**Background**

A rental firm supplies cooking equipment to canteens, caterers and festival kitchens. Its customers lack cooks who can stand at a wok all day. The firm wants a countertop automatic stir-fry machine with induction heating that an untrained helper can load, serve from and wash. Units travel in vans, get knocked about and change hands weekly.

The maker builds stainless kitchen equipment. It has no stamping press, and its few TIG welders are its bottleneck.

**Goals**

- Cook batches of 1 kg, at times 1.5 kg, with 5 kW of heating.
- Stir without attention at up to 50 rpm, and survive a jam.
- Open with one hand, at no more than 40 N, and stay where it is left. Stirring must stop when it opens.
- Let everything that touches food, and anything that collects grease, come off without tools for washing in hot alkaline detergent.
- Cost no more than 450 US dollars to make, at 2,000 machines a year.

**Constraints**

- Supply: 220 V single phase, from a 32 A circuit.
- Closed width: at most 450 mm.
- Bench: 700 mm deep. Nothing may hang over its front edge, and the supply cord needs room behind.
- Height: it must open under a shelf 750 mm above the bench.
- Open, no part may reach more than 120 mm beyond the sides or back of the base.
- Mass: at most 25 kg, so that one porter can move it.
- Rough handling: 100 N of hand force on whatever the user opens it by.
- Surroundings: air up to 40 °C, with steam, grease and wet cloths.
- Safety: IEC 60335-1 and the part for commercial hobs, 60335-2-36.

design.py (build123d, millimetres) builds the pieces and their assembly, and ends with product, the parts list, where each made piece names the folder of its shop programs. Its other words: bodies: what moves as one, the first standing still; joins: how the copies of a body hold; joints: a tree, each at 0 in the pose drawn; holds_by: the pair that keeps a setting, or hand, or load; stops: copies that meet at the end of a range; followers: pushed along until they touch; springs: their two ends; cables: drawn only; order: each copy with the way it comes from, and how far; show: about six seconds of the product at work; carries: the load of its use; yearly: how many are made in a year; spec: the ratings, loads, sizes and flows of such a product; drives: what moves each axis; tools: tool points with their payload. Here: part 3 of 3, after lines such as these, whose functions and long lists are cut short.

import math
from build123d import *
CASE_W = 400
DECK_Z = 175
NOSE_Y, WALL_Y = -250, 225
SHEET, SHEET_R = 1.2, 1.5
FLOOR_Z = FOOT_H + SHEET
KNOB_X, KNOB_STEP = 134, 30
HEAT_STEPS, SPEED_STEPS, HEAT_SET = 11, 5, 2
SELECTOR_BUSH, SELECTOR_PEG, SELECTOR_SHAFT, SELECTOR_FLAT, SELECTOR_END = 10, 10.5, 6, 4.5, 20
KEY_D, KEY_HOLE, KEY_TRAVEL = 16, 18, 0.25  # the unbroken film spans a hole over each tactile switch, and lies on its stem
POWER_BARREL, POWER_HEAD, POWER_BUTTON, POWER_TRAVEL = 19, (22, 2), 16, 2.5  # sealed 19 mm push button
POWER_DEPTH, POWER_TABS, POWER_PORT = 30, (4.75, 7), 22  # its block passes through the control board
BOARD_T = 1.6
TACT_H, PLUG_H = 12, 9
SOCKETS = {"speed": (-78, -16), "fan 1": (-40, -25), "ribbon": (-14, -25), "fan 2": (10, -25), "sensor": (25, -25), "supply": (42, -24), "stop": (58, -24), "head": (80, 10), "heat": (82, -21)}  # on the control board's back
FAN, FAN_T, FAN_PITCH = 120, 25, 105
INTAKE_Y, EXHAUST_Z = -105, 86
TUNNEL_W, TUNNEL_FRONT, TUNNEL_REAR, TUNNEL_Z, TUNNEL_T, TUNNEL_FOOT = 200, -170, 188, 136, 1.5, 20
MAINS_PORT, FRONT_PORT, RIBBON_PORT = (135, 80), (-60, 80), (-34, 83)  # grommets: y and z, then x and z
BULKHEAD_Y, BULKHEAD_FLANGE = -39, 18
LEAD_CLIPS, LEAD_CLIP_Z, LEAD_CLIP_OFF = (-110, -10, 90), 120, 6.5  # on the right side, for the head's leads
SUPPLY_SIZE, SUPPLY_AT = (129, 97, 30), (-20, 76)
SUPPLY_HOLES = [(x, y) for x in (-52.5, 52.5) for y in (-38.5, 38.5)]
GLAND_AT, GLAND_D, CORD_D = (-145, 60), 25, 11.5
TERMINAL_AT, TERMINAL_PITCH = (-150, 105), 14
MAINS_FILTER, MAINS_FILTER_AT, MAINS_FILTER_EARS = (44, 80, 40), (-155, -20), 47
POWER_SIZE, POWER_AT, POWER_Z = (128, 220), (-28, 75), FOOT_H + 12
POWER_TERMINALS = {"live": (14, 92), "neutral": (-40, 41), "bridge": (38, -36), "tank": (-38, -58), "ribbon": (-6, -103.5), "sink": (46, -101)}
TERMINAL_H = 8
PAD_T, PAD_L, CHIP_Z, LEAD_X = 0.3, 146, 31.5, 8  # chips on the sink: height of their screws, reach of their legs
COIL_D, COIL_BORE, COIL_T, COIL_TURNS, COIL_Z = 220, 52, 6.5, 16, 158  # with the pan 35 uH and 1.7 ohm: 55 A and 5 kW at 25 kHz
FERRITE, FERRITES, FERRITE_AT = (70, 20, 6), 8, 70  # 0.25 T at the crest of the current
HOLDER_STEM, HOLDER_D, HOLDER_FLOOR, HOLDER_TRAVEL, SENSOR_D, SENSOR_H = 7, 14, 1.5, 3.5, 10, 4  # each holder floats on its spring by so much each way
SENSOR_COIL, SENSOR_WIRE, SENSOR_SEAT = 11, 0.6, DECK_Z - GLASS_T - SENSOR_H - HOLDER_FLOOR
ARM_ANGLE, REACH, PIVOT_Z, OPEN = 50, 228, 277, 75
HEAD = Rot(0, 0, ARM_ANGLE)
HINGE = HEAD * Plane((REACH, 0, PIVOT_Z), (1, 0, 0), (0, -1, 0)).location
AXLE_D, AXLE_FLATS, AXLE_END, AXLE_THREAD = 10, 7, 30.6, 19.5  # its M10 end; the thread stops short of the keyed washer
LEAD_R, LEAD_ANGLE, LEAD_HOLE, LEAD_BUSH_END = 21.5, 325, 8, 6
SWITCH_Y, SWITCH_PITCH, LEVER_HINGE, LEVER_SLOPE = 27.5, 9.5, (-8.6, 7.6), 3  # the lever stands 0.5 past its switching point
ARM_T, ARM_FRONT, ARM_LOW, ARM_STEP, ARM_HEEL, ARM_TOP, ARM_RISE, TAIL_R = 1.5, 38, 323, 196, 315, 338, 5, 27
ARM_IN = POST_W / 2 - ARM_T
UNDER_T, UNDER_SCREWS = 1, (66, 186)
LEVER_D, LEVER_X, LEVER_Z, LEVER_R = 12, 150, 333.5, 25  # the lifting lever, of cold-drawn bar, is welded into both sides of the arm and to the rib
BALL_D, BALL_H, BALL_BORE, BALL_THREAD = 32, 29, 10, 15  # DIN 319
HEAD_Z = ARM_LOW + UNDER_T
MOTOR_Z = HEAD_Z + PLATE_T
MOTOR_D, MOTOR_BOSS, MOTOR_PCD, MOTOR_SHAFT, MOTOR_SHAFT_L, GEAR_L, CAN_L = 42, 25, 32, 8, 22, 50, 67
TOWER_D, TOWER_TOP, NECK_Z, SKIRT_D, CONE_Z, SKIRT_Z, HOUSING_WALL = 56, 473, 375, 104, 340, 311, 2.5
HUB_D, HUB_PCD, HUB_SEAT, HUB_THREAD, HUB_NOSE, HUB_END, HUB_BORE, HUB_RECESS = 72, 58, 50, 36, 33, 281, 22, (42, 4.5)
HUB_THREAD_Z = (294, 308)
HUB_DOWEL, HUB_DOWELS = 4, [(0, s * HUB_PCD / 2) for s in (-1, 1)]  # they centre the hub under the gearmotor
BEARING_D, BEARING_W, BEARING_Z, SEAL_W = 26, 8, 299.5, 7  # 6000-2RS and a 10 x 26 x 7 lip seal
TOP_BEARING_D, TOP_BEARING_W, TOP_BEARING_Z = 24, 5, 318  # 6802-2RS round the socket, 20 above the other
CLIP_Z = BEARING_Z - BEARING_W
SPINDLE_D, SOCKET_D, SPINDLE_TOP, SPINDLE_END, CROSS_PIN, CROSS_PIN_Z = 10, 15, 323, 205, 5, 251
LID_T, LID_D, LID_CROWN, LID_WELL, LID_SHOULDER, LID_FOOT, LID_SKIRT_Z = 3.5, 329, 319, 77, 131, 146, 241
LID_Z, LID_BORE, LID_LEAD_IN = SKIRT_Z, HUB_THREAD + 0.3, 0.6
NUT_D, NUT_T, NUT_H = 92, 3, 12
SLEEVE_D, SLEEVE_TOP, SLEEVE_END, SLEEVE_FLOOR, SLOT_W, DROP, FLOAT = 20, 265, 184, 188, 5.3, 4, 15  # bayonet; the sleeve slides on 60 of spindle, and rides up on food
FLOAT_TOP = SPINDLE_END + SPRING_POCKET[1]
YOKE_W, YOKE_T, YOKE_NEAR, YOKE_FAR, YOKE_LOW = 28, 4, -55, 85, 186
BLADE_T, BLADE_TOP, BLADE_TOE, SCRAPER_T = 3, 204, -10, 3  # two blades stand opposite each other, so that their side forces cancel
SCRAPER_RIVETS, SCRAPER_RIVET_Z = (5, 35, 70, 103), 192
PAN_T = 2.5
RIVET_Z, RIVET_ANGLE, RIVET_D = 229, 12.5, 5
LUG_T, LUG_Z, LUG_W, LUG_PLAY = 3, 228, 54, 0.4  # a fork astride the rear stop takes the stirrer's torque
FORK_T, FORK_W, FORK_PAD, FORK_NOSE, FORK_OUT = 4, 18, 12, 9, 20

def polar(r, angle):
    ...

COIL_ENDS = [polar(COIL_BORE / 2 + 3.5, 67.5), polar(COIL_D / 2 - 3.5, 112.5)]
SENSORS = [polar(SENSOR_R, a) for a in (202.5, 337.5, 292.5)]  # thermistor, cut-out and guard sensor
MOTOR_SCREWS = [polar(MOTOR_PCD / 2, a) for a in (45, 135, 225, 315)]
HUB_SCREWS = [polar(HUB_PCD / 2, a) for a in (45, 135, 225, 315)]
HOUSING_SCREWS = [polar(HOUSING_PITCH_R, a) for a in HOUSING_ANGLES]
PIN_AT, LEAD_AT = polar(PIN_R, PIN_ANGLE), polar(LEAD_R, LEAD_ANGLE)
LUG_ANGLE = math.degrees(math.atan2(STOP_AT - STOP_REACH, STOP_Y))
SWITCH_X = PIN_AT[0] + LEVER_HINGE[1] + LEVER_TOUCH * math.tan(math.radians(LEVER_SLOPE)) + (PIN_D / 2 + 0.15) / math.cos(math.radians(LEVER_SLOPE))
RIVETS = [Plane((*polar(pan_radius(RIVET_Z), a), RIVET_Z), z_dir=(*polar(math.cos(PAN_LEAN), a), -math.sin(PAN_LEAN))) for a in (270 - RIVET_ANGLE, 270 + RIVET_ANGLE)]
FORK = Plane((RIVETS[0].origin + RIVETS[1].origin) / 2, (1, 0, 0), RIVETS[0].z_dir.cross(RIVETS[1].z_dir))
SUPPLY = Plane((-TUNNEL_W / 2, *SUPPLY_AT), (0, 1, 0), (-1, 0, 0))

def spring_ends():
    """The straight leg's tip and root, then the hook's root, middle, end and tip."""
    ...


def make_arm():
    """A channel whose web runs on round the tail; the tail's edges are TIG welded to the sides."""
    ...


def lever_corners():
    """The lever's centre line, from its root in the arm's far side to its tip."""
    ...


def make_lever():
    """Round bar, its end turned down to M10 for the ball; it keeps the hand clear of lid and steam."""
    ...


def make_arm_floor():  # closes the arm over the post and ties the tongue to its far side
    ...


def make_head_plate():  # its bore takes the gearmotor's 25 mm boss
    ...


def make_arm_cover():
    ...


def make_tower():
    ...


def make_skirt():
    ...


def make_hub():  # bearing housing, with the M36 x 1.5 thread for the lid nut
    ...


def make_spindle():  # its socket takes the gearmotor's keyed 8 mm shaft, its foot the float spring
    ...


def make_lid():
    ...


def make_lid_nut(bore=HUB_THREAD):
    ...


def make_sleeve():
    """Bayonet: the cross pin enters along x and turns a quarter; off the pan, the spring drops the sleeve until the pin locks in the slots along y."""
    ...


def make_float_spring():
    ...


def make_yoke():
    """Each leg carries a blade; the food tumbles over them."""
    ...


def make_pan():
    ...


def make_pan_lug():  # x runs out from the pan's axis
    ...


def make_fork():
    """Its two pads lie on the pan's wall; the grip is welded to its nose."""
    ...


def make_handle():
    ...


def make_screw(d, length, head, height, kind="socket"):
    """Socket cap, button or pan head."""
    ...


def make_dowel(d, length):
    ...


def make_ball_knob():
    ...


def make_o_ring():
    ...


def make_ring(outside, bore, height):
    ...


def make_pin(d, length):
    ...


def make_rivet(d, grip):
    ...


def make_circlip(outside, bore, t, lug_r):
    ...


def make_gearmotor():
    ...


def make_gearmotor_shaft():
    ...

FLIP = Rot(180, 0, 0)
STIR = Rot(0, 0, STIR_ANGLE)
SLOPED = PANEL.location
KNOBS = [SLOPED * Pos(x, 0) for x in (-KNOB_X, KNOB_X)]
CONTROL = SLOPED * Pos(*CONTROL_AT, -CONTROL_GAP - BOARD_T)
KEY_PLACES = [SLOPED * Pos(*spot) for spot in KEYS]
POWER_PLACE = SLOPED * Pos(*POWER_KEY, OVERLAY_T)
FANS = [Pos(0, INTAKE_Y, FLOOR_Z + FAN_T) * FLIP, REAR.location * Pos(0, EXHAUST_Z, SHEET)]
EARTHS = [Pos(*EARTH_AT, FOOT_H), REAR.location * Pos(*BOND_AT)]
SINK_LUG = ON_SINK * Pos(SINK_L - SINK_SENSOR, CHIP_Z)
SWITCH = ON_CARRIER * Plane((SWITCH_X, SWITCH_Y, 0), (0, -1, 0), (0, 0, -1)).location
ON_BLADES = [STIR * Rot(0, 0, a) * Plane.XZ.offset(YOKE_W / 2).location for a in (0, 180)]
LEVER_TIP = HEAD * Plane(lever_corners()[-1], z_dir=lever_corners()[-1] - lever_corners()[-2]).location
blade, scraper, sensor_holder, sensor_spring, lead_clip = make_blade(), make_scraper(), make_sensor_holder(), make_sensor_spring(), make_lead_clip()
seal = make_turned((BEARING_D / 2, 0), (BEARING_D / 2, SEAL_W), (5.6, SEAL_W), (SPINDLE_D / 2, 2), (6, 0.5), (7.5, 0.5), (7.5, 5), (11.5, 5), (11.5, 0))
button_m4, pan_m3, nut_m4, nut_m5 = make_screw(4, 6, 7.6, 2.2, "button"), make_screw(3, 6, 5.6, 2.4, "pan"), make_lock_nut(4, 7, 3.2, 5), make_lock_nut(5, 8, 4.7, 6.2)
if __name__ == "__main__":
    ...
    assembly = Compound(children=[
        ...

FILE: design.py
        *[SWITCH * Pos(s * SWITCH_PITCH / 2, 0, 6.4) * make_screw(2, 10, 3.8, 2) for s in (-1, 1)],  # Switch screw
        HEAD * make_arm(),  # Arm-1
        HEAD * make_lever(),  # Lifting lever-1
        LEVER_TIP * Pos(0, 0, -BALL_THREAD) * make_ball_knob(),  # Ball knob-1
        HEAD * Pos(0, 0, HEAD_Z) * make_arm_floor(),  # Arm floor-1
        HEAD * Pos(0, 0, HEAD_Z) * make_head_plate(),  # Head plate-1
        HEAD * Pos(0, 0, ARM_LOW) * make_arm_cover(),  # Arm cover-1
        *[HEAD * Pos(x, 0, ARM_LOW) * FLIP * button_m4 for x in UNDER_SCREWS],  # Button screw M4
        HEAD * make_tower(),  # Motor tower-1
        HEAD * make_skirt(),  # Tower skirt-1
        *[HEAD * Pos(x, y, HEAD_Z - HOUSING_WALL) * FLIP * make_screw(3.5, 19, 6.6, 2.9, "pan") for x, y in HOUSING_SCREWS],  # Tower screw
        HEAD * Pos(0, 0, MOTOR_Z) * FLIP * make_gearmotor(),  # Gearmotor-1
        HEAD * Pos(0, 0, MOTOR_Z) * FLIP * make_gearmotor_shaft(),  # Gearmotor shaft-1
        *[HEAD * Pos(x, y, HEAD_Z) * FLIP * make_screw(4, 10, 7, 4) for x, y in MOTOR_SCREWS],  # Motor screw
        HEAD * make_hub(),  # Bearing hub-1
        *[HEAD * Pos(x, y, MOTOR_Z) * FLIP * make_dowel(HUB_DOWEL, 12) for x, y in HUB_DOWELS],  # Hub dowel
        *[HEAD * Pos(x, y, MOTOR_Z) * make_screw(5, 14, 8.5, 5) for x, y in HUB_SCREWS],  # Hub screw
        Pos(0, 0, CLIP_Z) * make_ring(BEARING_D, 15.7, BEARING_W),  # Bearing outer ring-1
        Pos(0, 0, CLIP_Z) * make_ring(15.1, SPINDLE_D, BEARING_W),  # Bearing inner ring-1
        Pos(0, 0, TOP_BEARING_Z - TOP_BEARING_W) * make_ring(TOP_BEARING_D, 18.4, TOP_BEARING_W),  # Top bearing outer ring-1
        Pos(0, 0, TOP_BEARING_Z - TOP_BEARING_W) * make_ring(17.9, SOCKET_D, TOP_BEARING_W),  # Top bearing inner ring-1
        Pos(0, 0, CLIP_Z - 1.2) * make_circlip(BEARING_D + 1.2, 22, 1.2, 11.2),  # Bore circlip-1
        Pos(0, 0, CLIP_Z - 1) * make_circlip(12.6, SPINDLE_D - 0.4, 1, 6),  # Shaft circlip-1
        Pos(0, 0, HUB_END + 1) * seal,  # Lip seal-1
        HEAD * make_spindle(),  # Spindle-1
        HEAD * Pos(0, -9, CROSS_PIN_Z) * Rot(-90, 0, 0) * make_pin(CROSS_PIN + 0.04, 18),  # Cross pin-1
        Pos(0, 0, (HUB_THREAD_Z[1] + SKIRT_Z) / 2) * make_o_ring(),  # Lid seal-1
        Pos() * make_lid(),  # Lid-1
        Pos(0, 0, LID_Z - LID_T) * make_lid_nut(),  # Lid nut-1
        Pos(0, 0, SLEEVE_FLOOR) * make_float_spring(),  # Float spring-1
        HEAD * make_sleeve(),  # Stirrer sleeve-1
        STIR * make_yoke(),  # Stirrer yoke-1
        *[place * blade for place in ON_BLADES],  # Stirrer blade
        *[place * Pos(0, 0, BLADE_T) * scraper for place in ON_BLADES],  # Scraper
        *[place * Pos(x, SCRAPER_RIVET_Z, BLADE_T + SCRAPER_T) * make_rivet(4, BLADE_T + SCRAPER_T) for place in ON_BLADES for x in SCRAPER_RIVETS],  # Scraper rivet
        Pos() * make_pan(),  # Pan-1
        Rot(0, 0, LUG_ANGLE) * Pos(0, 0, LUG_Z) * make_pan_lug(),  # Pan lug-1
        FORK.location * make_fork(),  # Handle fork-1
        Pos() * make_handle(),  # Handle-1
        *[rivet.location * Pos(0, 0, FORK_T) * make_rivet(RIVET_D, FORK_T + PAN_T + 0.1) for rivet in RIVETS],  # Handle rivet
    ])


# The product


def made(folder, material="stainless steel 304", finish="stainless steel", **more):
    return {"folder": folder, "material": material, "finish": finish, **more}


def unit(name, material, finish, grams, **more):
    return {"bought": name, "material": material, "finish": finish, "grams": grams, **more}


def standard(name):
    return {"bought": name, "finish": "stainless steel"}


def thread(male, d, pitch, start, end):
    return {"male": male, "d": d, "pitch": pitch, "from": list(start), "to": list(end)}


def copies(name, first, last=None):
    """Copies 1 to first, or first to last."""
    return [f"{name}-{k}" for k in (range(first, last + 1) if last else range(1, first + 1))]


def at(place, *point):
    return [round(v, 3) for v in (place * Pos(*point)).position]


def way(place, *direction):
    return [round(v, 5) for v in (place * Pos(*direction)).position - place.position]


def put(names, direction=None, travel=60, **more):
    step = {"put": [names] if isinstance(names, str) else names, **more}
    return {**step, "from": list(direction), "travel": travel} if direction else step


def group(name, *steps):
    return {"group": name, "steps": list(steps)}


def run(body, d, *corners):
    """A cable's stations on one body: straight between the corners, and round them at 3.3 diameters or more."""
    spots = [Vector(*p) for p in corners]
    ways = [(b - a).normalized() for a, b in zip(spots, spots[1:])]
    stations = [(spots[0], ways[0])]
    for spot, before, after in zip(spots[1:], ways, ways[1:]):
        back = max(3.3 * d, 7) * math.tan(math.radians(before.get_angle(after)) / 2)
        stations += [(spot - before * back, before), (spot + after * back, after)]
    return [[body, [round(v, 2) for v in p], [round(v, 4) for v in w]] for p, w in [*stations, (spots[-1], ways[-1])]]


def lead(d, colour, *corners, head=()):
    """head: its corners beyond the hinge, where it hangs free from the post."""
    return {"d": d, "finish": f"{colour} rubber", "through": run("case", d, *corners) + (run("head", d, *head) if head else [])}


def plug(socket, out, shift=0):
    """The last two corners of a lead that is plugged into the control board, straight for the length out."""
    x, y = SOCKETS[socket]
    return at(CONTROL, x + shift, y, -PLUG_H - out), at(CONTROL, x + shift, y, -PLUG_H)


def terminal(name, up, height=TERMINAL_H):
    """The last two corners of a lead that comes down on the power board from the height up."""
    x, y, z = at(Pos(*POWER_AT, POWER_Z + BOARD_T), *POWER_TERMINALS[name], height)
    return (x, y, up), (x, y, z)

def mains_leads():
    """Cord, terminal block, mains filter, power board, supply and the two earth studs."""
    (gx, gz), (tx, ty), (py, pz), side = GLAND_AT, TERMINAL_AT, MAINS_PORT, -TUNNEL_W / 2
    sheath, screw = WALL_Y - 18, FLOOR_Z + 15
    cables = [lead(CORD_D, "black", (gx, WALL_Y + 200, CORD_D / 2), (gx, WALL_Y + 105, CORD_D / 2), (gx, WALL_Y + 55, gz), (gx, sheath, gz))]
    for k, colour in enumerate(("brown", "blue", "green")):
        y, x, core = ty + (k - 1) * TERMINAL_PITCH, tx - 36 + 5 * k, polar(2.6, 180 + 120 * k)
        cables.append(lead(3.8, colour, (gx + core[0], sheath, gz + core[1]), (gx + core[0], sheath - 14, gz + core[1]), (x, ty + 45, gz - 12), (x, y, screw), (tx - 11, y, screw)))
        x, y_supply, z = at(SUPPLY.location, SUPPLY_SIZE[0] / 2 - 4.7, (3 - k) * 9.5, 18.5)
        cables.append(lead(2.4, colour, (tx + 7, y, screw + 2), (tx + 7, y, z), (x, y_supply + 20, z), (x, y_supply, z)))
    live, neutral, earth = [(tx + 11, ty + k * TERMINAL_PITCH, screw) for k in (-1, 0, 1)]
    (fx, fy), (width, length, _), level = MAINS_FILTER_AT, MAINS_FILTER, FLOOR_Z + 24
    for colour, name, start, s, lane, turn_x, up in (("brown", "live", live, 1, side - 25, -45, pz), ("blue", "neutral", neutral, -1, side - 19, -68, 52)):
        x, rear, front = fx + s * width / 4, fy + length / 2 + 8, fy - length / 2 - 8
        cables.append(lead(3.8, colour, start, (lane, start[1], screw), (lane, rear + 42, level), (x, rear + 20, level), (x, rear, level)))
        cables.append(lead(3.8, colour, (x, front, level), (x, front - 16, level), (x, front - 16, pz + 2 * s), (x - 6, py - 2 * s, pz + 2 * s), (turn_x, py - 2 * s, pz + 2 * s), *terminal(name, up)))
    floor_lug, wall_lug = [at(place, 0, -23, SHEET + 3.2) for place in EARTHS]
    cables.append(lead(3.8, "green", earth, (floor_lug[0] + 3, earth[1], screw), (floor_lug[0], floor_lug[1] - 20, floor_lug[2]), floor_lug))
    cables.append(lead(3.8, "green", (tx + 7, earth[1] + 2, screw + 2), (tx + 7, earth[1] + 8, screw + 20), (side - 14, TUNNEL_REAR, screw + 4), (wall_lug[0], wall_lug[1], screw), wall_lug))
    return cables


def hob_leads():
    """24 V, coil, sensors, power switch, fans, ribbon and selectors."""
    (px, pz), front, cables = FRONT_PORT, TUNNEL_FRONT - 14, []
    for colour, k, out, shift in (("red", -3, 34, 2), ("black", -1, 30, -2)):
        x, y, z = at(SUPPLY.location, SUPPLY_SIZE[0] / 2 - 4.7, k * 9.5, 18.5)
        cables.append(lead(2.2, colour, (x, y, z), (x, y + 12, z), (x - 20, y + 12, z), (x - 20, front, z - 40), *plug("supply", out, shift)))
    for end, name in zip(COIL_ENDS, ("bridge", "tank")):
        cables.append(lead(5.5, "white", (*end, COIL_Z), (*end, TUNNEL_Z - 25), *terminal(name, 72)))
    for k, (x, y) in enumerate((x + shift, y) for x, y in SENSORS for shift in (-0.7, 0.7)):
        last, z = plug("sensor", 46, 6.25 - 2.5 * k), TUNNEL_Z + 5
        cables.append(lead(1.2, "white", (x, y, SENSOR_SEAT + HOLDER_FLOOR), (x, y, z), (last[0][0], front + 6, z), *last))
    for x, shift in ((0, -4), (POWER_TABS[0], 4)):
        tab = POWER_DEPTH + POWER_TABS[1]
        cables.append(lead(1.8, "red", at(POWER_PLACE, x, 0, -tab), at(POWER_PLACE, x, 0, -tab - 12), *plug("stop", 26, shift)))
    cables.append(lead(1.2, "grey", *reversed(terminal("ribbon", RIBBON_PORT[1], 9)), (RIBBON_PORT[0], BULKHEAD_Y - 20, RIBBON_PORT[1]), (px, TUNNEL_FRONT + 40, pz + 3), (px, front, pz + 3), *plug("ribbon", 20)))
    cables.append(lead(2, "white", at(SINK_LUG, 0, 16, 2), at(SINK_LUG, 0, 28, 2), *terminal("sink", FLOOR_Z + CHIP_Z + 28, 7)))
    cables.append(lead(2.5, "black", (2 - FAN / 2, INTAKE_Y, FLOOR_Z + FAN_T), (px, INTAKE_Y, pz - 3), (px, front, pz - 3), *plug("fan 1", 20)))
    cables.append(lead(2.5, "black", (FAN / 2, WALL_Y - 4, EXHAUST_Z), (TUNNEL_W / 2 + 25, WALL_Y - 4, EXHAUST_Z), (TUNNEL_W / 2 + 25, front - 12, 48), *plug("fan 2", 24)))
    for place, name, side in zip(KNOBS, ("speed", "heat"), (1, -1)):
        lug = polar(10.75 * side, 15)
        cables.append(lead(2.5, "grey", at(place, *lug, -SHEET - 20.5), at(place, *lug, -36), *plug(name, 13)))
    return cables


def head_leads():
    """Two cores each for the motor and the lid switch, in one keyed plug that passes the deck's grommet: in clips along the right side, up the post, through the bush in the tongue, and on."""
    beside, back, cables = MOTOR_D / 2 + 2, MOTOR_Z + GEAR_L + CAN_L, []
    for k, (d, colour, load, side) in enumerate(((1.8, "red", "motor", 1), (1.8, "black", "motor", -1), (1.3, "grey", "lid", 1), (1.3, "grey", "lid", -1))):
        u, v = polar(1.7, 90 * k)
        (x, y, _), z, far = at(HINGE, 1.5 * u, 0, 1.5 * v), LEAD_CLIP_Z + v, 4.5 + side - ARM_IN
        clipped = [(CASE_W / 2 - SHEET - LEAD_CLIP_OFF + u, end, z) for end in (LEAD_CLIPS[0] - 25, LEAD_CLIPS[-1] + 25)]
        in_case = [*reversed(plug("head", 12 + k, 1.5 * side)), (x, TUNNEL_FRONT - 10, TUNNEL_Z - 30 - 3 * k), *clipped, (x, y, z), (x, y, DECK_Z + 12), at(HINGE, 4 + 1.5 * u, -72, 11 + 1.5 * v)]
        in_head = [at(HINGE, LEAD_AT[0] + u, LEAD_AT[1] + v, w) for w in (LEAD_BUSH_END, far)]
        if load == "motor":
            in_head += [at(HINGE, *p) for p in ((24, 14, far), (24, 58, far), (-40, 58, side - 18))]
            in_head += [at(HEAD, LEVER_X + p, 18 - side, LEVER_Z + 8) for p in (10, -10)]
            in_head += [at(HEAD, p, -4 * side, q) for p, q in ((70, MOTOR_Z + 4), (beside, MOTOR_Z + 4), (beside, back + 4.5), (14, back + 4.5))]
        else:
            lug = -3.6 + 4.4 * side
            in_head += [at(HINGE, 19.6, 2, far), at(HINGE, SWITCH_X + 7.6, SWITCH_Y - lug, far), at(SWITCH, lug, -7.6, 4.8)]
        cables.append(lead(d, colour, *in_case, head=in_head))
    return cables


UP, DOWN, BACK, FORTH, LEFT = (0, 0, 1), (0, 0, -1), (0, 1, 0), (0, -1, 0), (-1, 0, 0)
OUT, IN = way(SLOPED, 0, 0, 1), way(SLOPED, 0, 0, -1)
COVER_SIDE, TONGUE_SIDE = way(HINGE, 0, 0, 1), way(HINGE, 0, 0, -1)
GEARMOTOR = "brushed DC gear motor PG42, 24 V 2.8 A, 100:1 in three planet stages, 60 rpm, 5 N m, keyed 8 mm shaft, with thermal switch 120 C"
SELECTOR = "rotary switch, 12 positions with stop ring, 1 pole, sealed M10 bush, fitted with a ladder of 11 x 1k"
TACT = "tactile switch 6 x 6 x 12, 1.6 N"
POWER_SWITCH = "panel push button 19 mm, latching, flush, red, IP65, 5 A at 24 V DC"
AXIAL_FAN = "axial fan 120 x 120 x 25, closed corners, 24 V 3 W, 135 m3/h"
MICROSWITCH = "lever microswitch SS-01GL, gold contacts, 30 V DC 0.1 A"
GLAND = "cable gland M25 x 1.5, cable 9 to 17 mm, nylon, IP68"
KEY_NAMES = ["timer key", "temperature key", "mode key"]

product = {
    "name": "Automatic stir-fry cooking machine",
    "yearly": 2000,
    "pieces": {
        "Shell": made("shell"),
        "Front panel": made("front_panel"),
        "Rear wall": made("rear_wall"),
        "Rail": made("rail"),
        "Glass ledge": made("glass_ledge"),
        "Filter pull": made("filter_pull"),
        "Backing plate": made("backing_plate"),
        "Bottom plate": made("bottom_plate"),
        "Stop plate": made("stop_plate"),
        "Stop rod": made("stop_rod"),
        "Stop backing": made("stop_backing"),
        "Overlay": made("overlay", "PET", "#3d4052 plastic"),
        "Display window": made("window", "acrylic", "#4a1216 plastic"),
        "Heat dial": made("heat_dial", "acrylic", "#d8261c plastic"),
        "Knob": made("knob", "ABS", "chrome"),
        "Control board": made("control_board", "FR4", "green"),
        "Power board": made("power_board", "FR4", "green"),
        "Air tunnel": made("tunnel", "aluminium 5052-H32", "aluminium"),
        "Bulkhead": made("bulkhead", "aluminium 5052-H32", "aluminium"),
        "Heat sink": made("heat_sink", "aluminium 6063-T6", "aluminium"),
        "Coil carrier": made("coil_carrier", "PBT-GF30 V0", "black plastic"),
        "Sensor holder": made("sensor_holder", "silicone", "black rubber"),
        "Sensor spring": made("sensor_spring"),
        "Post band": made("post_band"),
        "Post side": made("post_side"),
        "Post step": made("post_step"),
        "Post cheek": made("post_cheek"),
        "Post foot": made("post_foot"),
        "Post gasket": made("post_gasket", "silicone", "black rubber"),
        "Hinge boss": made("hinge_boss"),
        "Stop pin": made("stop_pin"),
        "Hinge cover": made("hinge_cover"),
        "Axle": made("axle", threads=[thread(True, AXLE_D, 1.5, (0, 0, AXLE_THREAD), (0, 0, AXLE_END))]),
        "Friction washer": made("friction_washer", "phenolic laminate", "brown plastic"),
        "Keyed washer": made("keyed_washer"),
        "Tongue plate": made("tongue_plate"),
        "Tongue band": made("tongue_band"),
        "Tongue cover": made("tongue_cover"),
        "Switch carrier": made("switch_carrier"),
        "Torsion spring": made("torsion_spring", "stainless spring steel 301"),
        "Arm": made("arm"),
        "Lifting lever": made("lever", threads=[thread(True, BALL_BORE, 1.5, lever_corners()[-1], at(HEAD.inverse() * LEVER_TIP, 0, 0, -BALL_THREAD - 1))]),
        "Arm floor": made("arm_floor"),
        "Arm cover": made("arm_cover"),
        "Head plate": made("head_plate"),
        "Motor tower": made("tower", "PA6-GF30", "black plastic"),
        "Tower skirt": made("skirt", "PA6-GF30", "black plastic"),
        "Bearing hub": made("hub", "aluminium 6061-T6", "aluminium", threads=[thread(True, HUB_THREAD, 1.5, (0, 0, HUB_THREAD_Z[0]), (0, 0, HUB_THREAD_Z[1]))]),
        "Spindle": made("spindle"),
        "Lid": made("lid", "PPSU", "clear"),
        "Lid nut": made("lid_nut", "PPS-GF40", "black plastic", threads=[thread(False, HUB_THREAD, 1.5, (0, 0, 0), (0, 0, -NUT_H))]),
        "Float spring": made("float_spring"),
        "Stirrer sleeve": made("sleeve"),
        "Stirrer yoke": made("yoke"),
        "Stirrer blade": made("blade"),
        "Scraper": made("scraper", "PTFE", "black plastic"),
        "Pan": made("pan", "stainless steel 430", inside="dark grey paint"),
        "Pan lug": made("pan_lug", "stainless steel 430"),
        "Handle fork": made("fork"),
        "Handle": made("handle"),
        "Glass": unit("glass-ceramic hob plate 310 x 310 x 4, one corner clipped, edges ground", "glass", "#08080a plastic", 985),
        "Glass seal": unit("RTV silicone sealant, 300 C", "silicone", "black rubber", 44),
        "Foot": unit("rubber foot with stud 30 x 15, M8 x 20, 40 kg", "rubber", "black rubber", 26, threads=[thread(True, 8, 1.25, (0, 0, 0), (0, 0, 20))]),
        "Grease filter": unit("stainless mesh grease filter 140 x 140 x 4, framed", "stainless steel 304", "stainless steel", 70),
        "Fan": unit(AXIAL_FAN, "PBT-GF30", "black plastic", 102),
        "Fan rotor": unit(AXIAL_FAN, "PBT-GF30", "black plastic", 48),
        "Selector": unit(SELECTOR, "PA6", "black plastic", 9, threads=[thread(True, SELECTOR_BUSH, 0.75, (0, 0, 0.5), (0, 0, 8))]),
        "Selector shaft": unit(SELECTOR, "PA6", "white plastic", 0.8),
        "Selector nut": unit("panel nut M10 x 0.75", "brass", "nickel", 2, threads=[thread(False, SELECTOR_BUSH, 0.75, (0, 0, 0), (0, 0, 2.5))]),
        "Knob ring": unit("knob clip, spring ring for a 9 mm hub, 0.4 x 5", "spring steel", "blackened steel", 0.5, flexible=True),
        "Lamp lens": unit("front-mount LED lens for a 3.2 hole, 2.3 long", "PC", "clear", 0.03),
        "Key switch": unit(TACT, "PA6", "black plastic", 0.25),
        "Key switch button": unit(TACT, "acetal (POM)", "grey plastic", 0.04),
        "Power switch": unit(POWER_SWITCH, "stainless steel 304", "stainless steel", 22, threads=[thread(True, POWER_BARREL, 1, (0, 0, 0), (0, 0, -16))]),
        "Power key": unit(POWER_SWITCH, "aluminium", "#e0281e paint", 1.5),
        "Power switch nut": unit("panel nut M19 x 1", "brass", "nickel", 4, threads=[thread(False, POWER_BARREL, 1, (0, 0, 0), (0, 0, 3))]),
        "Ball knob": unit("ball knob with brass insert 32 mm, M10, red", "bakelite", "#e0201a plastic", 30, threads=[thread(False, BALL_BORE, 1.5, (0, 0, 0), (0, 0, BALL_THREAD))]),
        "Mains filter": unit("mains filter 250 V 30 A, common-mode choke with X2 and Y2 capacitors, 80 x 44 x 40", "tinned steel", "nickel", 200),
        "Terminal block": unit("barrier terminal block, 3 poles, 6 mm2, 600 V 45 A", "PA6", "black plastic", 55),
        "Earth lug": unit("ring terminal M5, yellow, 4 to 6 mm2", "copper", "yellow plastic", 2),
        "Cord gland": unit(GLAND, "PA6", "black plastic", 19, threads=[thread(True, GLAND_D, 1.5, (0, 0, 0), (0, 0, -10))]),
        "Gland nut": unit("gland locknut M25 x 1.5, nylon", "PA6", "black plastic", 3, threads=[thread(False, GLAND_D, 1.5, (0, 0, 0), (0, 0, 6))]),
        "Grommet": unit("rubber grommet, hole 20, bore 15, wall 1.5", "rubber", "black rubber", 2),
        "Power supply": unit("enclosed power supply 230 V to 24 V 108 W, 4.5 A, 129 x 97 x 30", "aluminium", "aluminium", 340, threads=[thread(False, 3, 0.5, (x, y, 0), (x, y, 2)) for x, y in SUPPLY_HOLES]),
        "IGBT": unit("IGBT IKW75N65 with diode, 650 V 75 A, TO-247", "epoxy and copper", "black plastic", 6),
        "Bridge rectifier": unit("bridge rectifier GBJ5010, 1000 V 50 A", "epoxy and copper", "black plastic", 7),
        "Insulating pad": unit("thermal insulating pad 146 x 32 x 0.3, 3 W/mK, 4 kV", "silicone", "grey rubber", 3),
        "Coil winding": unit("litz wire 12 mm2, 16 turns in two rings, wound and varnished", "copper", "copper", 780),
        "Ferrite bar": unit("MnZn ferrite bar 70 x 20 x 6", "ferrite", "dark grey", 40),
        "Mica sheet": unit("mica disc 226 x 46 x 0.5, with three holes 17", "mica", "#c9c2ae plastic", 40),
        "Pan sensor": unit("NTC thermistor 100k, 300 C, in an aluminium cap 10 x 4", "aluminium", "aluminium", 1),
        "Guard sensor": unit("Pt1000 sensor, 300 C, in an aluminium cap 10 x 4", "aluminium", "aluminium", 1),
        "Sink sensor": unit("NTC thermistor 10k in an M3 ring lug, with plug", "copper", "nickel", 1),
        "Thermal cut-out": unit("bimetal thermal cut-out, opens at 260 C, 2.5 A, button 10 x 4", "ceramic", "white ceramic", 2),
        "Hinge bush": unit("flanged plain bearing bush 12 x 14 x 7, flange 20, steel-backed, PTFE-lined", "steel and PTFE", "steel", 3.5),
        "Hinge seal": unit("closed-cell silicone sponge ring 59 x 53 x 2.5, self-adhesive, squeezed to 2", "silicone", "black rubber", 0.5),
        "Lead bush": unit("nylon snap bush, hole 8, bore 6.6, 11 long", "PA6", "black plastic", 0.2),
        "Lead clip": unit("self-adhesive cable clip 19 x 19, for a bundle of 8", "PA6", "white plastic", 1),
        "Disc spring": unit("disc spring DIN 2093 B, 20 x 10.2 x 0.8, free height 1.35, 748 N", "spring steel", "blackened steel", 1.5),
        "Lid switch": unit(MICROSWITCH, "PA6", "black plastic", 1.6),
        "Lid switch lever": unit(MICROSWITCH, "stainless steel 301", "stainless steel", 0.15),
        "Gearmotor": unit(GEARMOTOR, "steel and zinc", "steel", 690, threads=[thread(False, 4, 0.7, (x, y, 0), (x, y, -8)) for x, y in MOTOR_SCREWS]),
        "Gearmotor shaft": unit(GEARMOTOR, "steel C45", "steel", 12),
        "Bearing outer ring": {"bought": "BEARING 6000"},
        "Bearing inner ring": {"bought": "BEARING 6000"},
        "Top bearing outer ring": {"bought": "BEARING 6802"},
        "Top bearing inner ring": {"bought": "BEARING 6802"},
        "Bore circlip": unit("bore circlip DIN 472 26 x 1.2, groove 27.2 x 1.3", "spring steel", "blackened steel", 1.6, flexible=True),
        "Shaft circlip": unit("shaft circlip DIN 471 10 x 1, groove 9.6 x 1.1", "spring steel", "blackened steel", 0.4, flexible=True),
        "Lip seal": unit("rotary shaft seal 10 x 26 x 7, type A, food-grade FKM", "rubber FKM", "brown rubber", 5),
        "Lid seal": {"bought": "ORING 32x2.5", "material": "silicone", "finish": "black rubber"},
        "Cross pin": unit("grooved pin ISO 8742 5 x 18, grooves in the middle third", "stainless steel 303", "stainless steel", 2.8),
        "Axle nut": unit("nylon-insert nut DIN 985 M10, 17 across flats, 10 high", "stainless steel 304", "stainless steel", 11, threads=[thread(False, AXLE_D, 1.5, (0, 0, 0), (0, 0, 10))]),
        # Self-clinching parts are of the hardened grade for stainless sheet; screws in head and hinge go in with thread locker
        "Clinch nut": standard("CLINCH M4"),
        "Board standoff": standard("STANDOFF M3x12"),
        "Coil post": standard("STANDOFF M4x20"),
        "Fan stud": standard("STUD M4x35"),
        "Stud M4": standard("STUD M4x12"),
        "Earth stud": standard("STUD M5x12"),
        "Stop stud": standard("STUD M4x16"),
        "Nut M4": standard("ISO10511 M4"),
        "Nut M5": standard("ISO7040 M5"),
        "Foot nut": standard("ISO7040 M8"),
        "Post washer": standard("ISO7089 M6"),
        "Supply washer": standard("ISO7089 M3"),
        "Button screw M4": standard("ISO7380 M4x6"),
        "Sink screw": standard("ISO7380 M4x10"),
        "Carrier screw": standard("ISO7380 M3x8"),
        "Cover screw": standard("ISO7380 M3x5"),
        "Tongue screw": standard("ISO7380 M5x10"),
        "Board screw": standard("ISO7045 M3x6"),
        "Supply screw": standard("ISO7045 M3x4"),  # the supply takes 2 mm of screw at most
        "Chip screw": standard("ISO7045 M3x12"),
        "Coil screw": standard("ISO7045 M4x12"),
        "Switch screw": standard("ISO4762 M2x10"),
        "Motor screw": standard("ISO4762 M4x10"),
        "Hub screw": standard("ISO4762 M5x14"),
        "Post bolt": standard("ISO4762 M6x14"),
        "Tower screw": standard("TAPPING 3.5x19"),
        "Hub dowel": standard("ISO2338 4x12"),
        "Post dowel": standard("ISO2338 5x12"),
        "Bulkhead rivet": {"bought": "RIVET 4x3", "finish": "aluminium"},
        "Scraper rivet": standard("RIVET 4x6"),
        "Handle rivet": standard("RIVET 5x6.6"),
    },
    "bodies": {
        "case": ["Shell-1"],
        "head": ["Arm-1", "Lifting lever-1", "Ball knob-1", "Arm floor-1", "Arm cover-1", *copies("Button screw M4", 11, 12), "Head plate-1", "Tongue plate-1", "Tongue band-1", "Tongue cover-1", "Tongue screw-1", "Axle-1", "Keyed washer-1", *copies("Disc spring", 2),
                 "Axle nut-1", "Switch carrier-1", *copies("Carrier screw", 2), "Lead bush-1", "Lid switch-1", *copies("Switch screw", 2), "Motor tower-1", "Tower skirt-1", *copies("Tower screw", 3), "Gearmotor-1", *copies("Motor screw", 4),
                 "Bearing hub-1", *copies("Hub screw", 4), *copies("Hub dowel", 2), "Bearing outer ring-1", "Top bearing outer ring-1", "Bore circlip-1", "Lip seal-1", "Lid seal-1", "Lid-1", "Lid nut-1"],
        "spindle": ["Spindle-1", "Gearmotor shaft-1", "Bearing inner ring-1", "Top bearing inner ring-1", "Shaft circlip-1", "Cross pin-1"],
        "stirrer": ["Stirrer sleeve-1", "Stirrer yoke-1", *copies("Stirrer blade", 2), *copies("Scraper", 2), *copies("Scraper rivet", 8), "Float spring-1"],
        "switch lever": ["Lid switch lever-1"],
        "speed knob": ["Knob-1", "Knob ring-1", "Selector shaft-1"],
        "heat knob": ["Knob-2", "Knob ring-2", "Selector shaft-2"],
        "intake rotor": ["Fan rotor-1"],
        "exhaust rotor": ["Fan rotor-2"],
        "power key": ["Power key-1"],
        **{name: [f"Key switch button-{k}"] for k, name in enumerate(KEY_NAMES, 1)},
    },
    "joins": [
        # TIG seams; rails, filter pull and backing plate are spot welded
        *[[name, "Shell-1", "weld"] for name in ("Front panel-1", "Rear wall-1", "Backing plate-1", "Glass ledge-1")],
        *[[name, "Bottom plate-1", "weld"] for name in copies("Rail", 2)], ["Filter pull-1", "Grease filter-1", "weld"],
        *[[f"Stop rod-{k}", f"Stop plate-{k}", "weld"] for k in (1, 2)],
        *[[name, "Post band-1", "weld"] for name in ("Post side-1", "Post step-1", "Post cheek-1", "Post foot-1")],
        *[[name, "Post cheek-1", "weld"] for name in ("Hinge boss-1", "Stop pin-1", "Post step-1")], *[[name, "Post foot-1", "weld"] for name in ("Post side-1", "Post step-1")],
        *[[name, "Tongue plate-1", "weld"] for name in ("Axle-1", "Tongue band-1", "Arm floor-1", "Lifting lever-1")],
        *[[name, "Arm-1", "weld"] for name in ("Tongue plate-1", "Tongue band-1", "Arm floor-1", "Head plate-1", "Lifting lever-1")],
        *[[name, "Stirrer yoke-1", "weld"] for name in ("Stirrer sleeve-1", *copies("Stirrer blade", 2))], ["Handle-1", "Handle fork-1", "weld"], ["Pan lug-1", "Pan-1", "weld"],
        # Self-clinching hardware
        *[[name, "Shell-1", "press"] for name in copies("Clinch nut", 6)],
        *[[f"Stop stud-{k}", f"Stop plate-{(k + 1) // 2}", "press"] for k in range(1, 5)],
        *[[name, "Front panel-1", "press"] for name in (*copies("Clinch nut", 7, 8), *copies("Board standoff", 4))],
        *[[name, "Rear wall-1", "press"] for name in (*copies("Clinch nut", 9, 10), *copies("Fan stud", 5, 8), "Earth stud-2")],
        *[[name, "Bottom plate-1", "press"] for name in (*copies("Fan stud", 4), *copies("Stud M4", 8), "Earth stud-1", *copies("Board standoff", 5, 10))],
        *[[name, "Air tunnel-1", "press"] for name in copies("Coil post", 4)],
        # Fits
        *[[name, "Hinge boss-1", "press"] for name in copies("Hinge bush", 2)],
        ["Lead bush-1", "Tongue plate-1", "snap"], ["Cross pin-1", "Spindle-1", "press"], ["Lip seal-1", "Bearing hub-1", "press"], ["Top bearing outer ring-1", "Bearing hub-1", "press"], ["Top bearing inner ring-1", "Spindle-1", "press"],
        *[[name, "Bearing hub-1", "press"] for name in copies("Hub dowel", 2)], *[[name, "Post foot-1", "press"] for name in copies("Post dowel", 2)],
        *[[f"Knob-{k}", f"Selector shaft-{k}", "press"] for k in (1, 2)], *[[f"Knob ring-{k}", f"Knob-{k}", "clamp"] for k in (1, 2)],
        ["Float spring-1", "Stirrer sleeve-1", "press"],  # only its end coil is twisted into the seat, so that it stays there in the wash
        *[[f"Sensor spring-{k}", f"Sensor holder-{k}", "press"] for k in (1, 2, 3)],
        # Silicone, varnish and adhesive film
        ["Glass-1", "Glass seal-1", "glue"], ["Glass seal-1", "Shell-1", "glue"], ["Glass seal-1", "Glass ledge-1", "glue"], ["Hinge seal-1", "Post cheek-1", "glue"],
        *[[name, "Shell-1", "glue"] for name in copies("Lead clip", 3)], *[[name, "Air tunnel-1", "glue"] for name in copies("Lead clip", 4, 5)],
        ["Overlay-1", "Front panel-1", "glue"], ["Display window-1", "Front panel-1", "glue"], ["Heat dial-1", "Overlay-1", "glue"], *[[name, "Overlay-1", "glue"] for name in copies("Lamp lens", 3)],
        *[[name, "Coil carrier-1", "glue"] for name in ("Coil winding-1", *copies("Ferrite bar", FERRITES))], ["Mica sheet-1", "Coil winding-1", "glue"],
        *[[name, "Power board-1", "solder"] for name in (*copies("IGBT", 2), "Bridge rectifier-1")],
        *[[name, "Control board-1", "solder"] for name in copies("Key switch", 3)],
        # Loose: the pan lies against the two stops, its fork astride the rear one, and the lid's skirt shuts its way out; the filter slides in until its pull snaps into the floor
        ["Pan-1", "Glass-1", "rests"], *[["Grease filter-1", name, "rests"] for name in copies("Rail", 2)], ["Filter pull-1", "Bottom plate-1", "snap"],
    ],
    "joints": [
        {"name": "head", "type": "hinge", "on": "case", "moves": "head", "at": at(HINGE, 0, 0, 0), "axis": TONGUE_SIDE, "range": [0, OPEN], "holds_by": ["Friction washer-2", "Keyed washer-1"]},
        {"name": "stir", "type": "hinge", "on": "head", "moves": "spindle", "at": [0, 0, BEARING_Z], "axis": DOWN},
        {"name": "float", "type": "slide", "on": "spindle", "moves": "stirrer", "at": [0, 0, CROSS_PIN_Z], "axis": UP, "range": [-DROP, FLOAT]},
        {"name": "lid switch", "type": "hinge", "on": "head", "moves": "switch lever", "at": at(SWITCH, *LEVER_HINGE, 3.2), "axis": way(SWITCH, 0, 0, 1), "range": [-1, 9.5]},
        {"name": "speed knob", "type": "hinge", "on": "case", "moves": "speed knob", "at": at(KNOBS[0], 0, 0, 0), "axis": IN, "range": [0, SPEED_STEPS * KNOB_STEP], "holds_by": ["Selector-1", "Selector shaft-1"]},
        {"name": "heat knob", "type": "hinge", "on": "case", "moves": "heat knob", "at": at(KNOBS[1], 0, 0, 0), "axis": IN, "range": [-HEAT_SET * KNOB_STEP, (HEAT_STEPS - HEAT_SET) * KNOB_STEP], "holds_by": ["Selector-2", "Selector shaft-2"]},
        *[{"name": name, "type": "slide", "on": "case", "moves": name, "at": at(place, 0, 0, 0), "axis": IN, "range": [0, KEY_TRAVEL]} for name, place in zip(KEY_NAMES, KEY_PLACES)],
        {"name": "power key", "type": "slide", "on": "case", "moves": "power key", "at": at(POWER_PLACE, 0, 0, 0), "axis": IN, "range": [0, POWER_TRAVEL]},
        *[{"name": f"{name} fan", "type": "hinge", "on": "case", "moves": f"{name} rotor", "at": at(place, 0, 0, 10), "axis": way(place, 0, 0, 1)} for name, place in zip(("intake", "exhaust"), FANS)],
    ],
    "stops": [
        {"joint": "head", "at": 0, "between": ["Lid-1", "Pan-1"]}, {"joint": "head", "at": OPEN, "between": ["Tongue plate-1", "Stop pin-1"]},
        *[{"joint": "float", "at": end, "between": ["Stirrer sleeve-1", "Cross pin-1"]} for end in (-DROP, FLOAT)],
        *[{"joint": name, "at": KEY_TRAVEL, "between": [f"Key switch button-{k}", f"Key switch-{k}"]} for k, name in enumerate(KEY_NAMES, 1)],
        {"joint": "power key", "at": POWER_TRAVEL, "between": ["Power key-1", "Power switch-1"]},
    ],
    "followers": [{"joint": "lid switch", "between": ["Lid switch lever-1", "Stop pin-1"], "toward": 1}, {"joint": "float", "between": ["Scraper-1", "Pan-1"], "toward": -1}],
    "springs": [
        {"copy": "Torsion spring-1", "from": ["head", at(HINGE, *spring_ends()[0])], "to": ["case", at(HINGE, *spring_ends()[-1])]},
        {"copy": "Float spring-1", "from": ["stirrer", [0, 0, SLEEVE_FLOOR]], "to": ["spindle", [0, 0, FLOAT_TOP]]},
    ],
    "drives": [{"joint": "stir", "by": ["Gearmotor-1", "Gearmotor shaft-1"], "rated": 5, "peak": 5, "speed": 300, "brake": False}],
    "tools": [{"on": "Scraper-1", "at": at(ON_BLADES[0], -YOKE_NEAR, DECK_Z + PAN_T, BLADE_T), "payload_kg": 1}],
    # 220 V 23 A: cord 3 x 4 mm2 from a 32 A circuit, terminal block, mains filter (earthed by its studs), 30 A fuse, relay, rectifier, half bridge, coil.
    # Earth: one stud on the chassis, one on the rear wall, which is welded to the shell; the post is bolted to that. The head holds only 24 V and is not earthed.
    # 24 V 4.5 A: enclosed supply with its own fuse, fed from the terminal block; to the control board by 2 x 1 mm2. 5 V 0.3 A: regulator on the control board.
    # Power switch: its latching contact carries the 24 V of stirrer, mains relay and gate driver, and so cuts all three without the controller; fans and display run on. After a power cut nothing starts until it is pressed anew.
    # As that rail dies away the controller sees it off by 18 V, and blocks the gates while they still get 11 V.
    # The switch's lead ends in a three-pole JST VH plug with the middle pole empty; the supply's ends in a two-pole one.
    # Stirrer motor 24 V 2.8 A: a MOSFET on the control board, cut off in each cycle at 2.8 A (5 N m), by the motor lead through post, hinge and arm.
    # The controller reads that current, keeps its mean over a minute under 1.7 A (3 N m), and on a jam drops stirrer and heat and sounds the buzzer.
    # Lid switch: by the switch lead; it gates the MOSFET, and so stops the stirrer as the head rises; the controller then turns the heat down, and stirs only while the coil finds a pan.
    # Fans 24 V 3 W each: one switched output of the control board. Selectors: resistor ladders on two analogue inputs.
    # Pan sensor, guard sensor and thermal cut-out: six cores to the control board; the cut-out lies in series with the relay's coil.
    # The controller adds 25 s of the sensor's rise to its reading, for the lag of the glass, and holds that under 240 C: a dry pan at full power peaks near 260 C. The cut-out opens 20 K above that reading.
    # The guard sensor feeds an analogue circuit on the control board, which adds the same 25 s of rise without the controller. At 260 C, to be tested on a dry pan,
    # it opens the circuit of the relay's coil, and keeps it open until the power switch is pressed anew.
    # Sink sensor: its own lead to the power board. Gate transformer (a DRV8871), relay coil, coil current and sink temperature: ribbon between the boards.
    # The coil current gives the controller its size and phase; at 150 A a comparator and a latch block the gates.
    # The stirrer turns clockwise only, into the bayonet's closed side; its torque presses the pan against the left stop.
    # Leads have 150 mm to spare, so that chassis and tunnel can be set aside; it is drawn out of the tunnel through the grommets and held in the clips. They are drawn straight
    "cables": [*mains_leads(), *hob_leads(), *head_leads()],
    "order": [
        put("Shell-1"),
        put(copies("Clinch nut", 6), path=[[0, 0, 20], [0, -500, 0]]),
        put("Backing plate-1", path=[[0, 0, -60], [0, -500, 0]]), put("Glass ledge-1", DOWN, 200),
        group("front", put("Front panel-1"), put(copies("Clinch nut", 7, 8), path=[[0, 0, 10], [0, 80, 0]]), put(copies("Board standoff", 4), OUT)),
        put("@front", path=[[0, 0, -20], [0, -100, 0]]),
        group("rear", put("Rear wall-1"), put(copies("Clinch nut", 9, 10), path=[[0, 0, 10], [0, -80, 0]]), put([*copies("Fan stud", 5, 8), "Earth stud-2"], BACK)),
        put("@rear", path=[[0, 0, -50], [0, 80, 0]]),
        put("Glass seal-1", in_place="poured"),
        put("Glass-1", UP),  # levelled with the deck while the silicone cures
        *[step for k in (1, 2) for step in (group(f"stop {k}", put(f"Stop plate-{k}"), put(f"Stop rod-{k}", UP, 80), put(copies("Stop stud", 2 * k - 1, 2 * k), UP, 90)), put(f"@stop {k}", UP))],  # bedded in silicone
        put(copies("Stop backing", 2), path=[[0, 0, -20], [30, -30, 0], [0, 0, -180]]), put(copies("Nut M4", 15, 18), path=[[0, 0, -20], [30, -30, 0], [0, 0, -180]]),
        put(copies("Lead clip", 3), path=[[-40, 0, 0], [0, 0, -150]]),
        put("Display window-1", OUT, 120), put("Overlay-1", OUT, 120), put("Heat dial-1", OUT, 120), put(copies("Lamp lens", 3), OUT, 120),
        put([*copies("Selector", 2), *copies("Selector shaft", 2)], IN, 220),
        put(copies("Selector nut", 2), OUT, 120),
        *[step for k in (1, 2) for step in (group(f"knob {k}", put(f"Knob-{k}"), put(f"Knob ring-{k}", IN)), put(f"@knob {k}", OUT, 120))],
        put(["Power switch-1", "Power key-1"], OUT, 120), put("Power switch nut-1", IN, 220),
        group("controls", put("Control board-1"), put([*copies("Key switch", 3), *copies("Key switch button", 3)], OUT)),
        put("@controls", IN, 240), put(copies("Board screw", 4), IN, 220),
        put(["Fan-2", "Fan rotor-2"], path=[[0, -60, 0], [0, 0, -180]]), put(copies("Nut M4", 5, 8), path=[[0, -60, 0], [0, 0, -180]]),
        put("Cord gland-1", BACK), put(["Gland nut-1", "Earth lug-2"], path=[[0, -60, 0], [0, 0, -120]]), put("Nut M5-2", path=[[0, -60, 0], [0, 0, -120]]),
        put("Grommet-5", UP),
        group("post",
              put("Post cheek-1"), put("Hinge boss-1", COVER_SIDE), put("Stop pin-1", COVER_SIDE), put("Post band-1", UP, 160), put("Post foot-1", DOWN), put("Post step-1", TONGUE_SIDE), put("Post side-1", COVER_SIDE),
              put(copies("Post dowel", 2), DOWN), put("Hinge bush-1", TONGUE_SIDE), put("Hinge bush-2", COVER_SIDE), put("Friction washer-1", TONGUE_SIDE), put("Hinge seal-1", TONGUE_SIDE)),
        group("arm",
              put("Tongue plate-1"), put("Axle-1", TONGUE_SIDE, 80), put("Tongue band-1", DOWN, 120), put("Arm-1", UP, 120), put("Head plate-1", DOWN, 100), put("Arm floor-1", path=[way(HINGE, 0, -15, 0), way(HINGE, -120, 0, 0), [0, 0, -100]]),
              put("Lifting lever-1", COVER_SIDE, 100)),
        group("hub",
              put("Bearing hub-1"), put(copies("Hub dowel", 2), UP), group("spindle", put("Spindle-1"), put(["Top bearing outer ring-1", "Top bearing inner ring-1"], UP)), put("@spindle", DOWN),
              put(["Bearing outer ring-1", "Bearing inner ring-1"], DOWN, 120), put("Bore circlip-1", DOWN, 120), put("Shaft circlip-1", DOWN, 100), put("Lip seal-1", DOWN, 100), put("Cross pin-1", TONGUE_SIDE)),
        group("head",
              put("@arm"), put("Ball knob-1", way(LEVER_TIP, 0, 0, 1)), put("Lead bush-1", TONGUE_SIDE), put(["Gearmotor-1", "Gearmotor shaft-1"], UP), put(copies("Motor screw", 4), DOWN, 100), put("@hub", DOWN, 100), put(copies("Hub screw", 4), UP, 140),
              put("Motor tower-1", UP, 150), put("Tower skirt-1", DOWN, 100), put(copies("Tower screw", 3), DOWN, 100),
              put("Switch carrier-1", TONGUE_SIDE, 80), put(copies("Carrier screw", 2), TONGUE_SIDE, 80), put(["Lid switch-1", "Lid switch lever-1"], TONGUE_SIDE, 80), put(copies("Switch screw", 2), TONGUE_SIDE, 80),
              put("Arm cover-1", DOWN, 100), put(copies("Button screw M4", 11, 12), DOWN, 100)),
        group("hinge",
              put("@post"), put("@head", TONGUE_SIDE, 120), put("Friction washer-2", COVER_SIDE), put("Keyed washer-1", COVER_SIDE), put("Disc spring-1", COVER_SIDE), put("Disc spring-2", COVER_SIDE),
              put("Axle nut-1", COVER_SIDE), put("Torsion spring-1", TONGUE_SIDE, 80),
              put("Tongue cover-1", TONGUE_SIDE), put("Tongue screw-1", TONGUE_SIDE), put("Hinge cover-1", COVER_SIDE), put(copies("Cover screw", 3), COVER_SIDE),
              put("Lid seal-1", DOWN, 160), put("Lid-1", DOWN, 160), put("Lid nut-1", DOWN, 160),
              group("stirrer", put("Stirrer yoke-1"), put("Stirrer sleeve-1", UP, 100), put(copies("Stirrer blade", 2), DOWN), put(copies("Scraper", 2), DOWN),
                    *[put(copies("Scraper rivet", 4 * k + 1, 4 * k + 4), way(place, 0, 0, 1)) for k, place in enumerate(ON_BLADES)], put("Float spring-1", UP, 100)),
              put("@stirrer", DOWN, 120, turn={"at": [0, 0, CROSS_PIN_Z], "axis": UP, "angle": -90})),
        group("pan", put("Handle fork-1"), put("Handle-1", FORTH), put("Pan-1", BACK), put("Pan lug-1", (*polar(1, LUG_ANGLE), 0)), *[put(f"Handle rivet-{k}", tuple(rivet.z_dir)) for k, rivet in enumerate(RIVETS, 1)]),
        put("@pan", UP, 100),
        put("Post gasket-1", UP, 100), put(copies("Post washer", 4), UP, 100), put("@hinge", UP, 120), put(copies("Post bolt", 4), path=[[0, 0, -30], [-20, -20, 0], [0, 0, -170]]),
        group("coil",
              put("Coil carrier-1"), put(copies("Ferrite bar", FERRITES), DOWN), put("Coil winding-1", in_place="wound"), put("Mica sheet-1", UP), put(copies("Sensor spring", 3), UP), put(copies("Sensor holder", 3), UP),
              put(["Pan sensor-1", "Thermal cut-out-1", "Guard sensor-1"], UP)),
        group("tunnel",
              put("Air tunnel-1"), put(copies("Coil post", 4), DOWN, 160), put("Bulkhead-1", DOWN, 160), put(copies("Bulkhead rivet", 2), UP), put("Grommet-6", path=[[0, -30, 0], [0, 0, -120]]),
              put(copies("Grommet", 2), UP), put("Grommet-3", LEFT), put("Grommet-4", FORTH), put(["Power supply-1", *copies("Lead clip", 4, 5)], LEFT),
              put(copies("Supply washer", 4), path=[[40, 0, 0], [0, 0, -140]]), put(copies("Supply screw", 4), path=[[40, 0, 0], [0, 0, -140]]), put("@coil", UP), put(copies("Coil screw", 4), UP)),
        group("power stage", put("Heat sink-1"), put("Insulating pad-1", LEFT), put([*copies("IGBT", 2), "Bridge rectifier-1"], LEFT), put(copies("Chip screw", 3), LEFT), put("Sink sensor-1", LEFT), put("Board screw-11", LEFT), put("Power board-1", DOWN)),
        group("chassis",
              put("Bottom plate-1"), put([*copies("Fan stud", 4), *copies("Stud M4", 8), "Earth stud-1", *copies("Board standoff", 5, 10)], DOWN),
              put(copies("Rail", 2), DOWN), put(copies("Foot", 4), DOWN), put(copies("Foot nut", 4), UP), put(["Fan-1", "Fan rotor-1"], UP), put(copies("Nut M4", 4), UP),
              put("@power stage", UP), put(copies("Board screw", 5, 10), UP, 120), put(copies("Sink screw", 2), DOWN),
              put(["Terminal block-1", "Mains filter-1", "Earth lug-1"], UP, 120), put([*copies("Nut M4", 13, 14), *copies("Nut M4", 19, 20), "Nut M5-1"], UP, 120), put("@tunnel", UP, 120), put(copies("Nut M4", 9, 12), UP, 180)),
        put("@chassis", DOWN, 200), put(copies("Button screw M4", 10), DOWN),
        group("filter", put("Grease filter-1"), put("Filter pull-1", DOWN)), put("@filter", FORTH, 260),
    ],
    "show": [
        {"move": {"head": OPEN}, "seconds": 1.2},
        {"move": {"head": 0}, "seconds": 1.2},
        {"move": {"power key": POWER_TRAVEL}, "seconds": 0.15},
        {"move": {"power key": 0}, "light": True, "seconds": 0.15},
        {"move": {"heat knob": 180, "speed knob": 150}, "seconds": 0.6},
        {"move": {"stir": 900, "intake fan": 3600, "exhaust fan": 3600}, "seconds": 3, "steady": True},
    ],
    "spec": {
        "size": [CASE_W, None, TOWER_TOP],
        "grams": 19600,
        "volts": 220, "watts": 5000,
        "loads": [{"joint": "stir", "newton_metres": 5}, {"joint": "head", "newtons": 100}],  # a jammed stirrer, and a hand's full force; lifting the head takes about 34 N at the ball
    },
    "carries": [{"on": ["Pan-1"], "newtons": 15}],
}
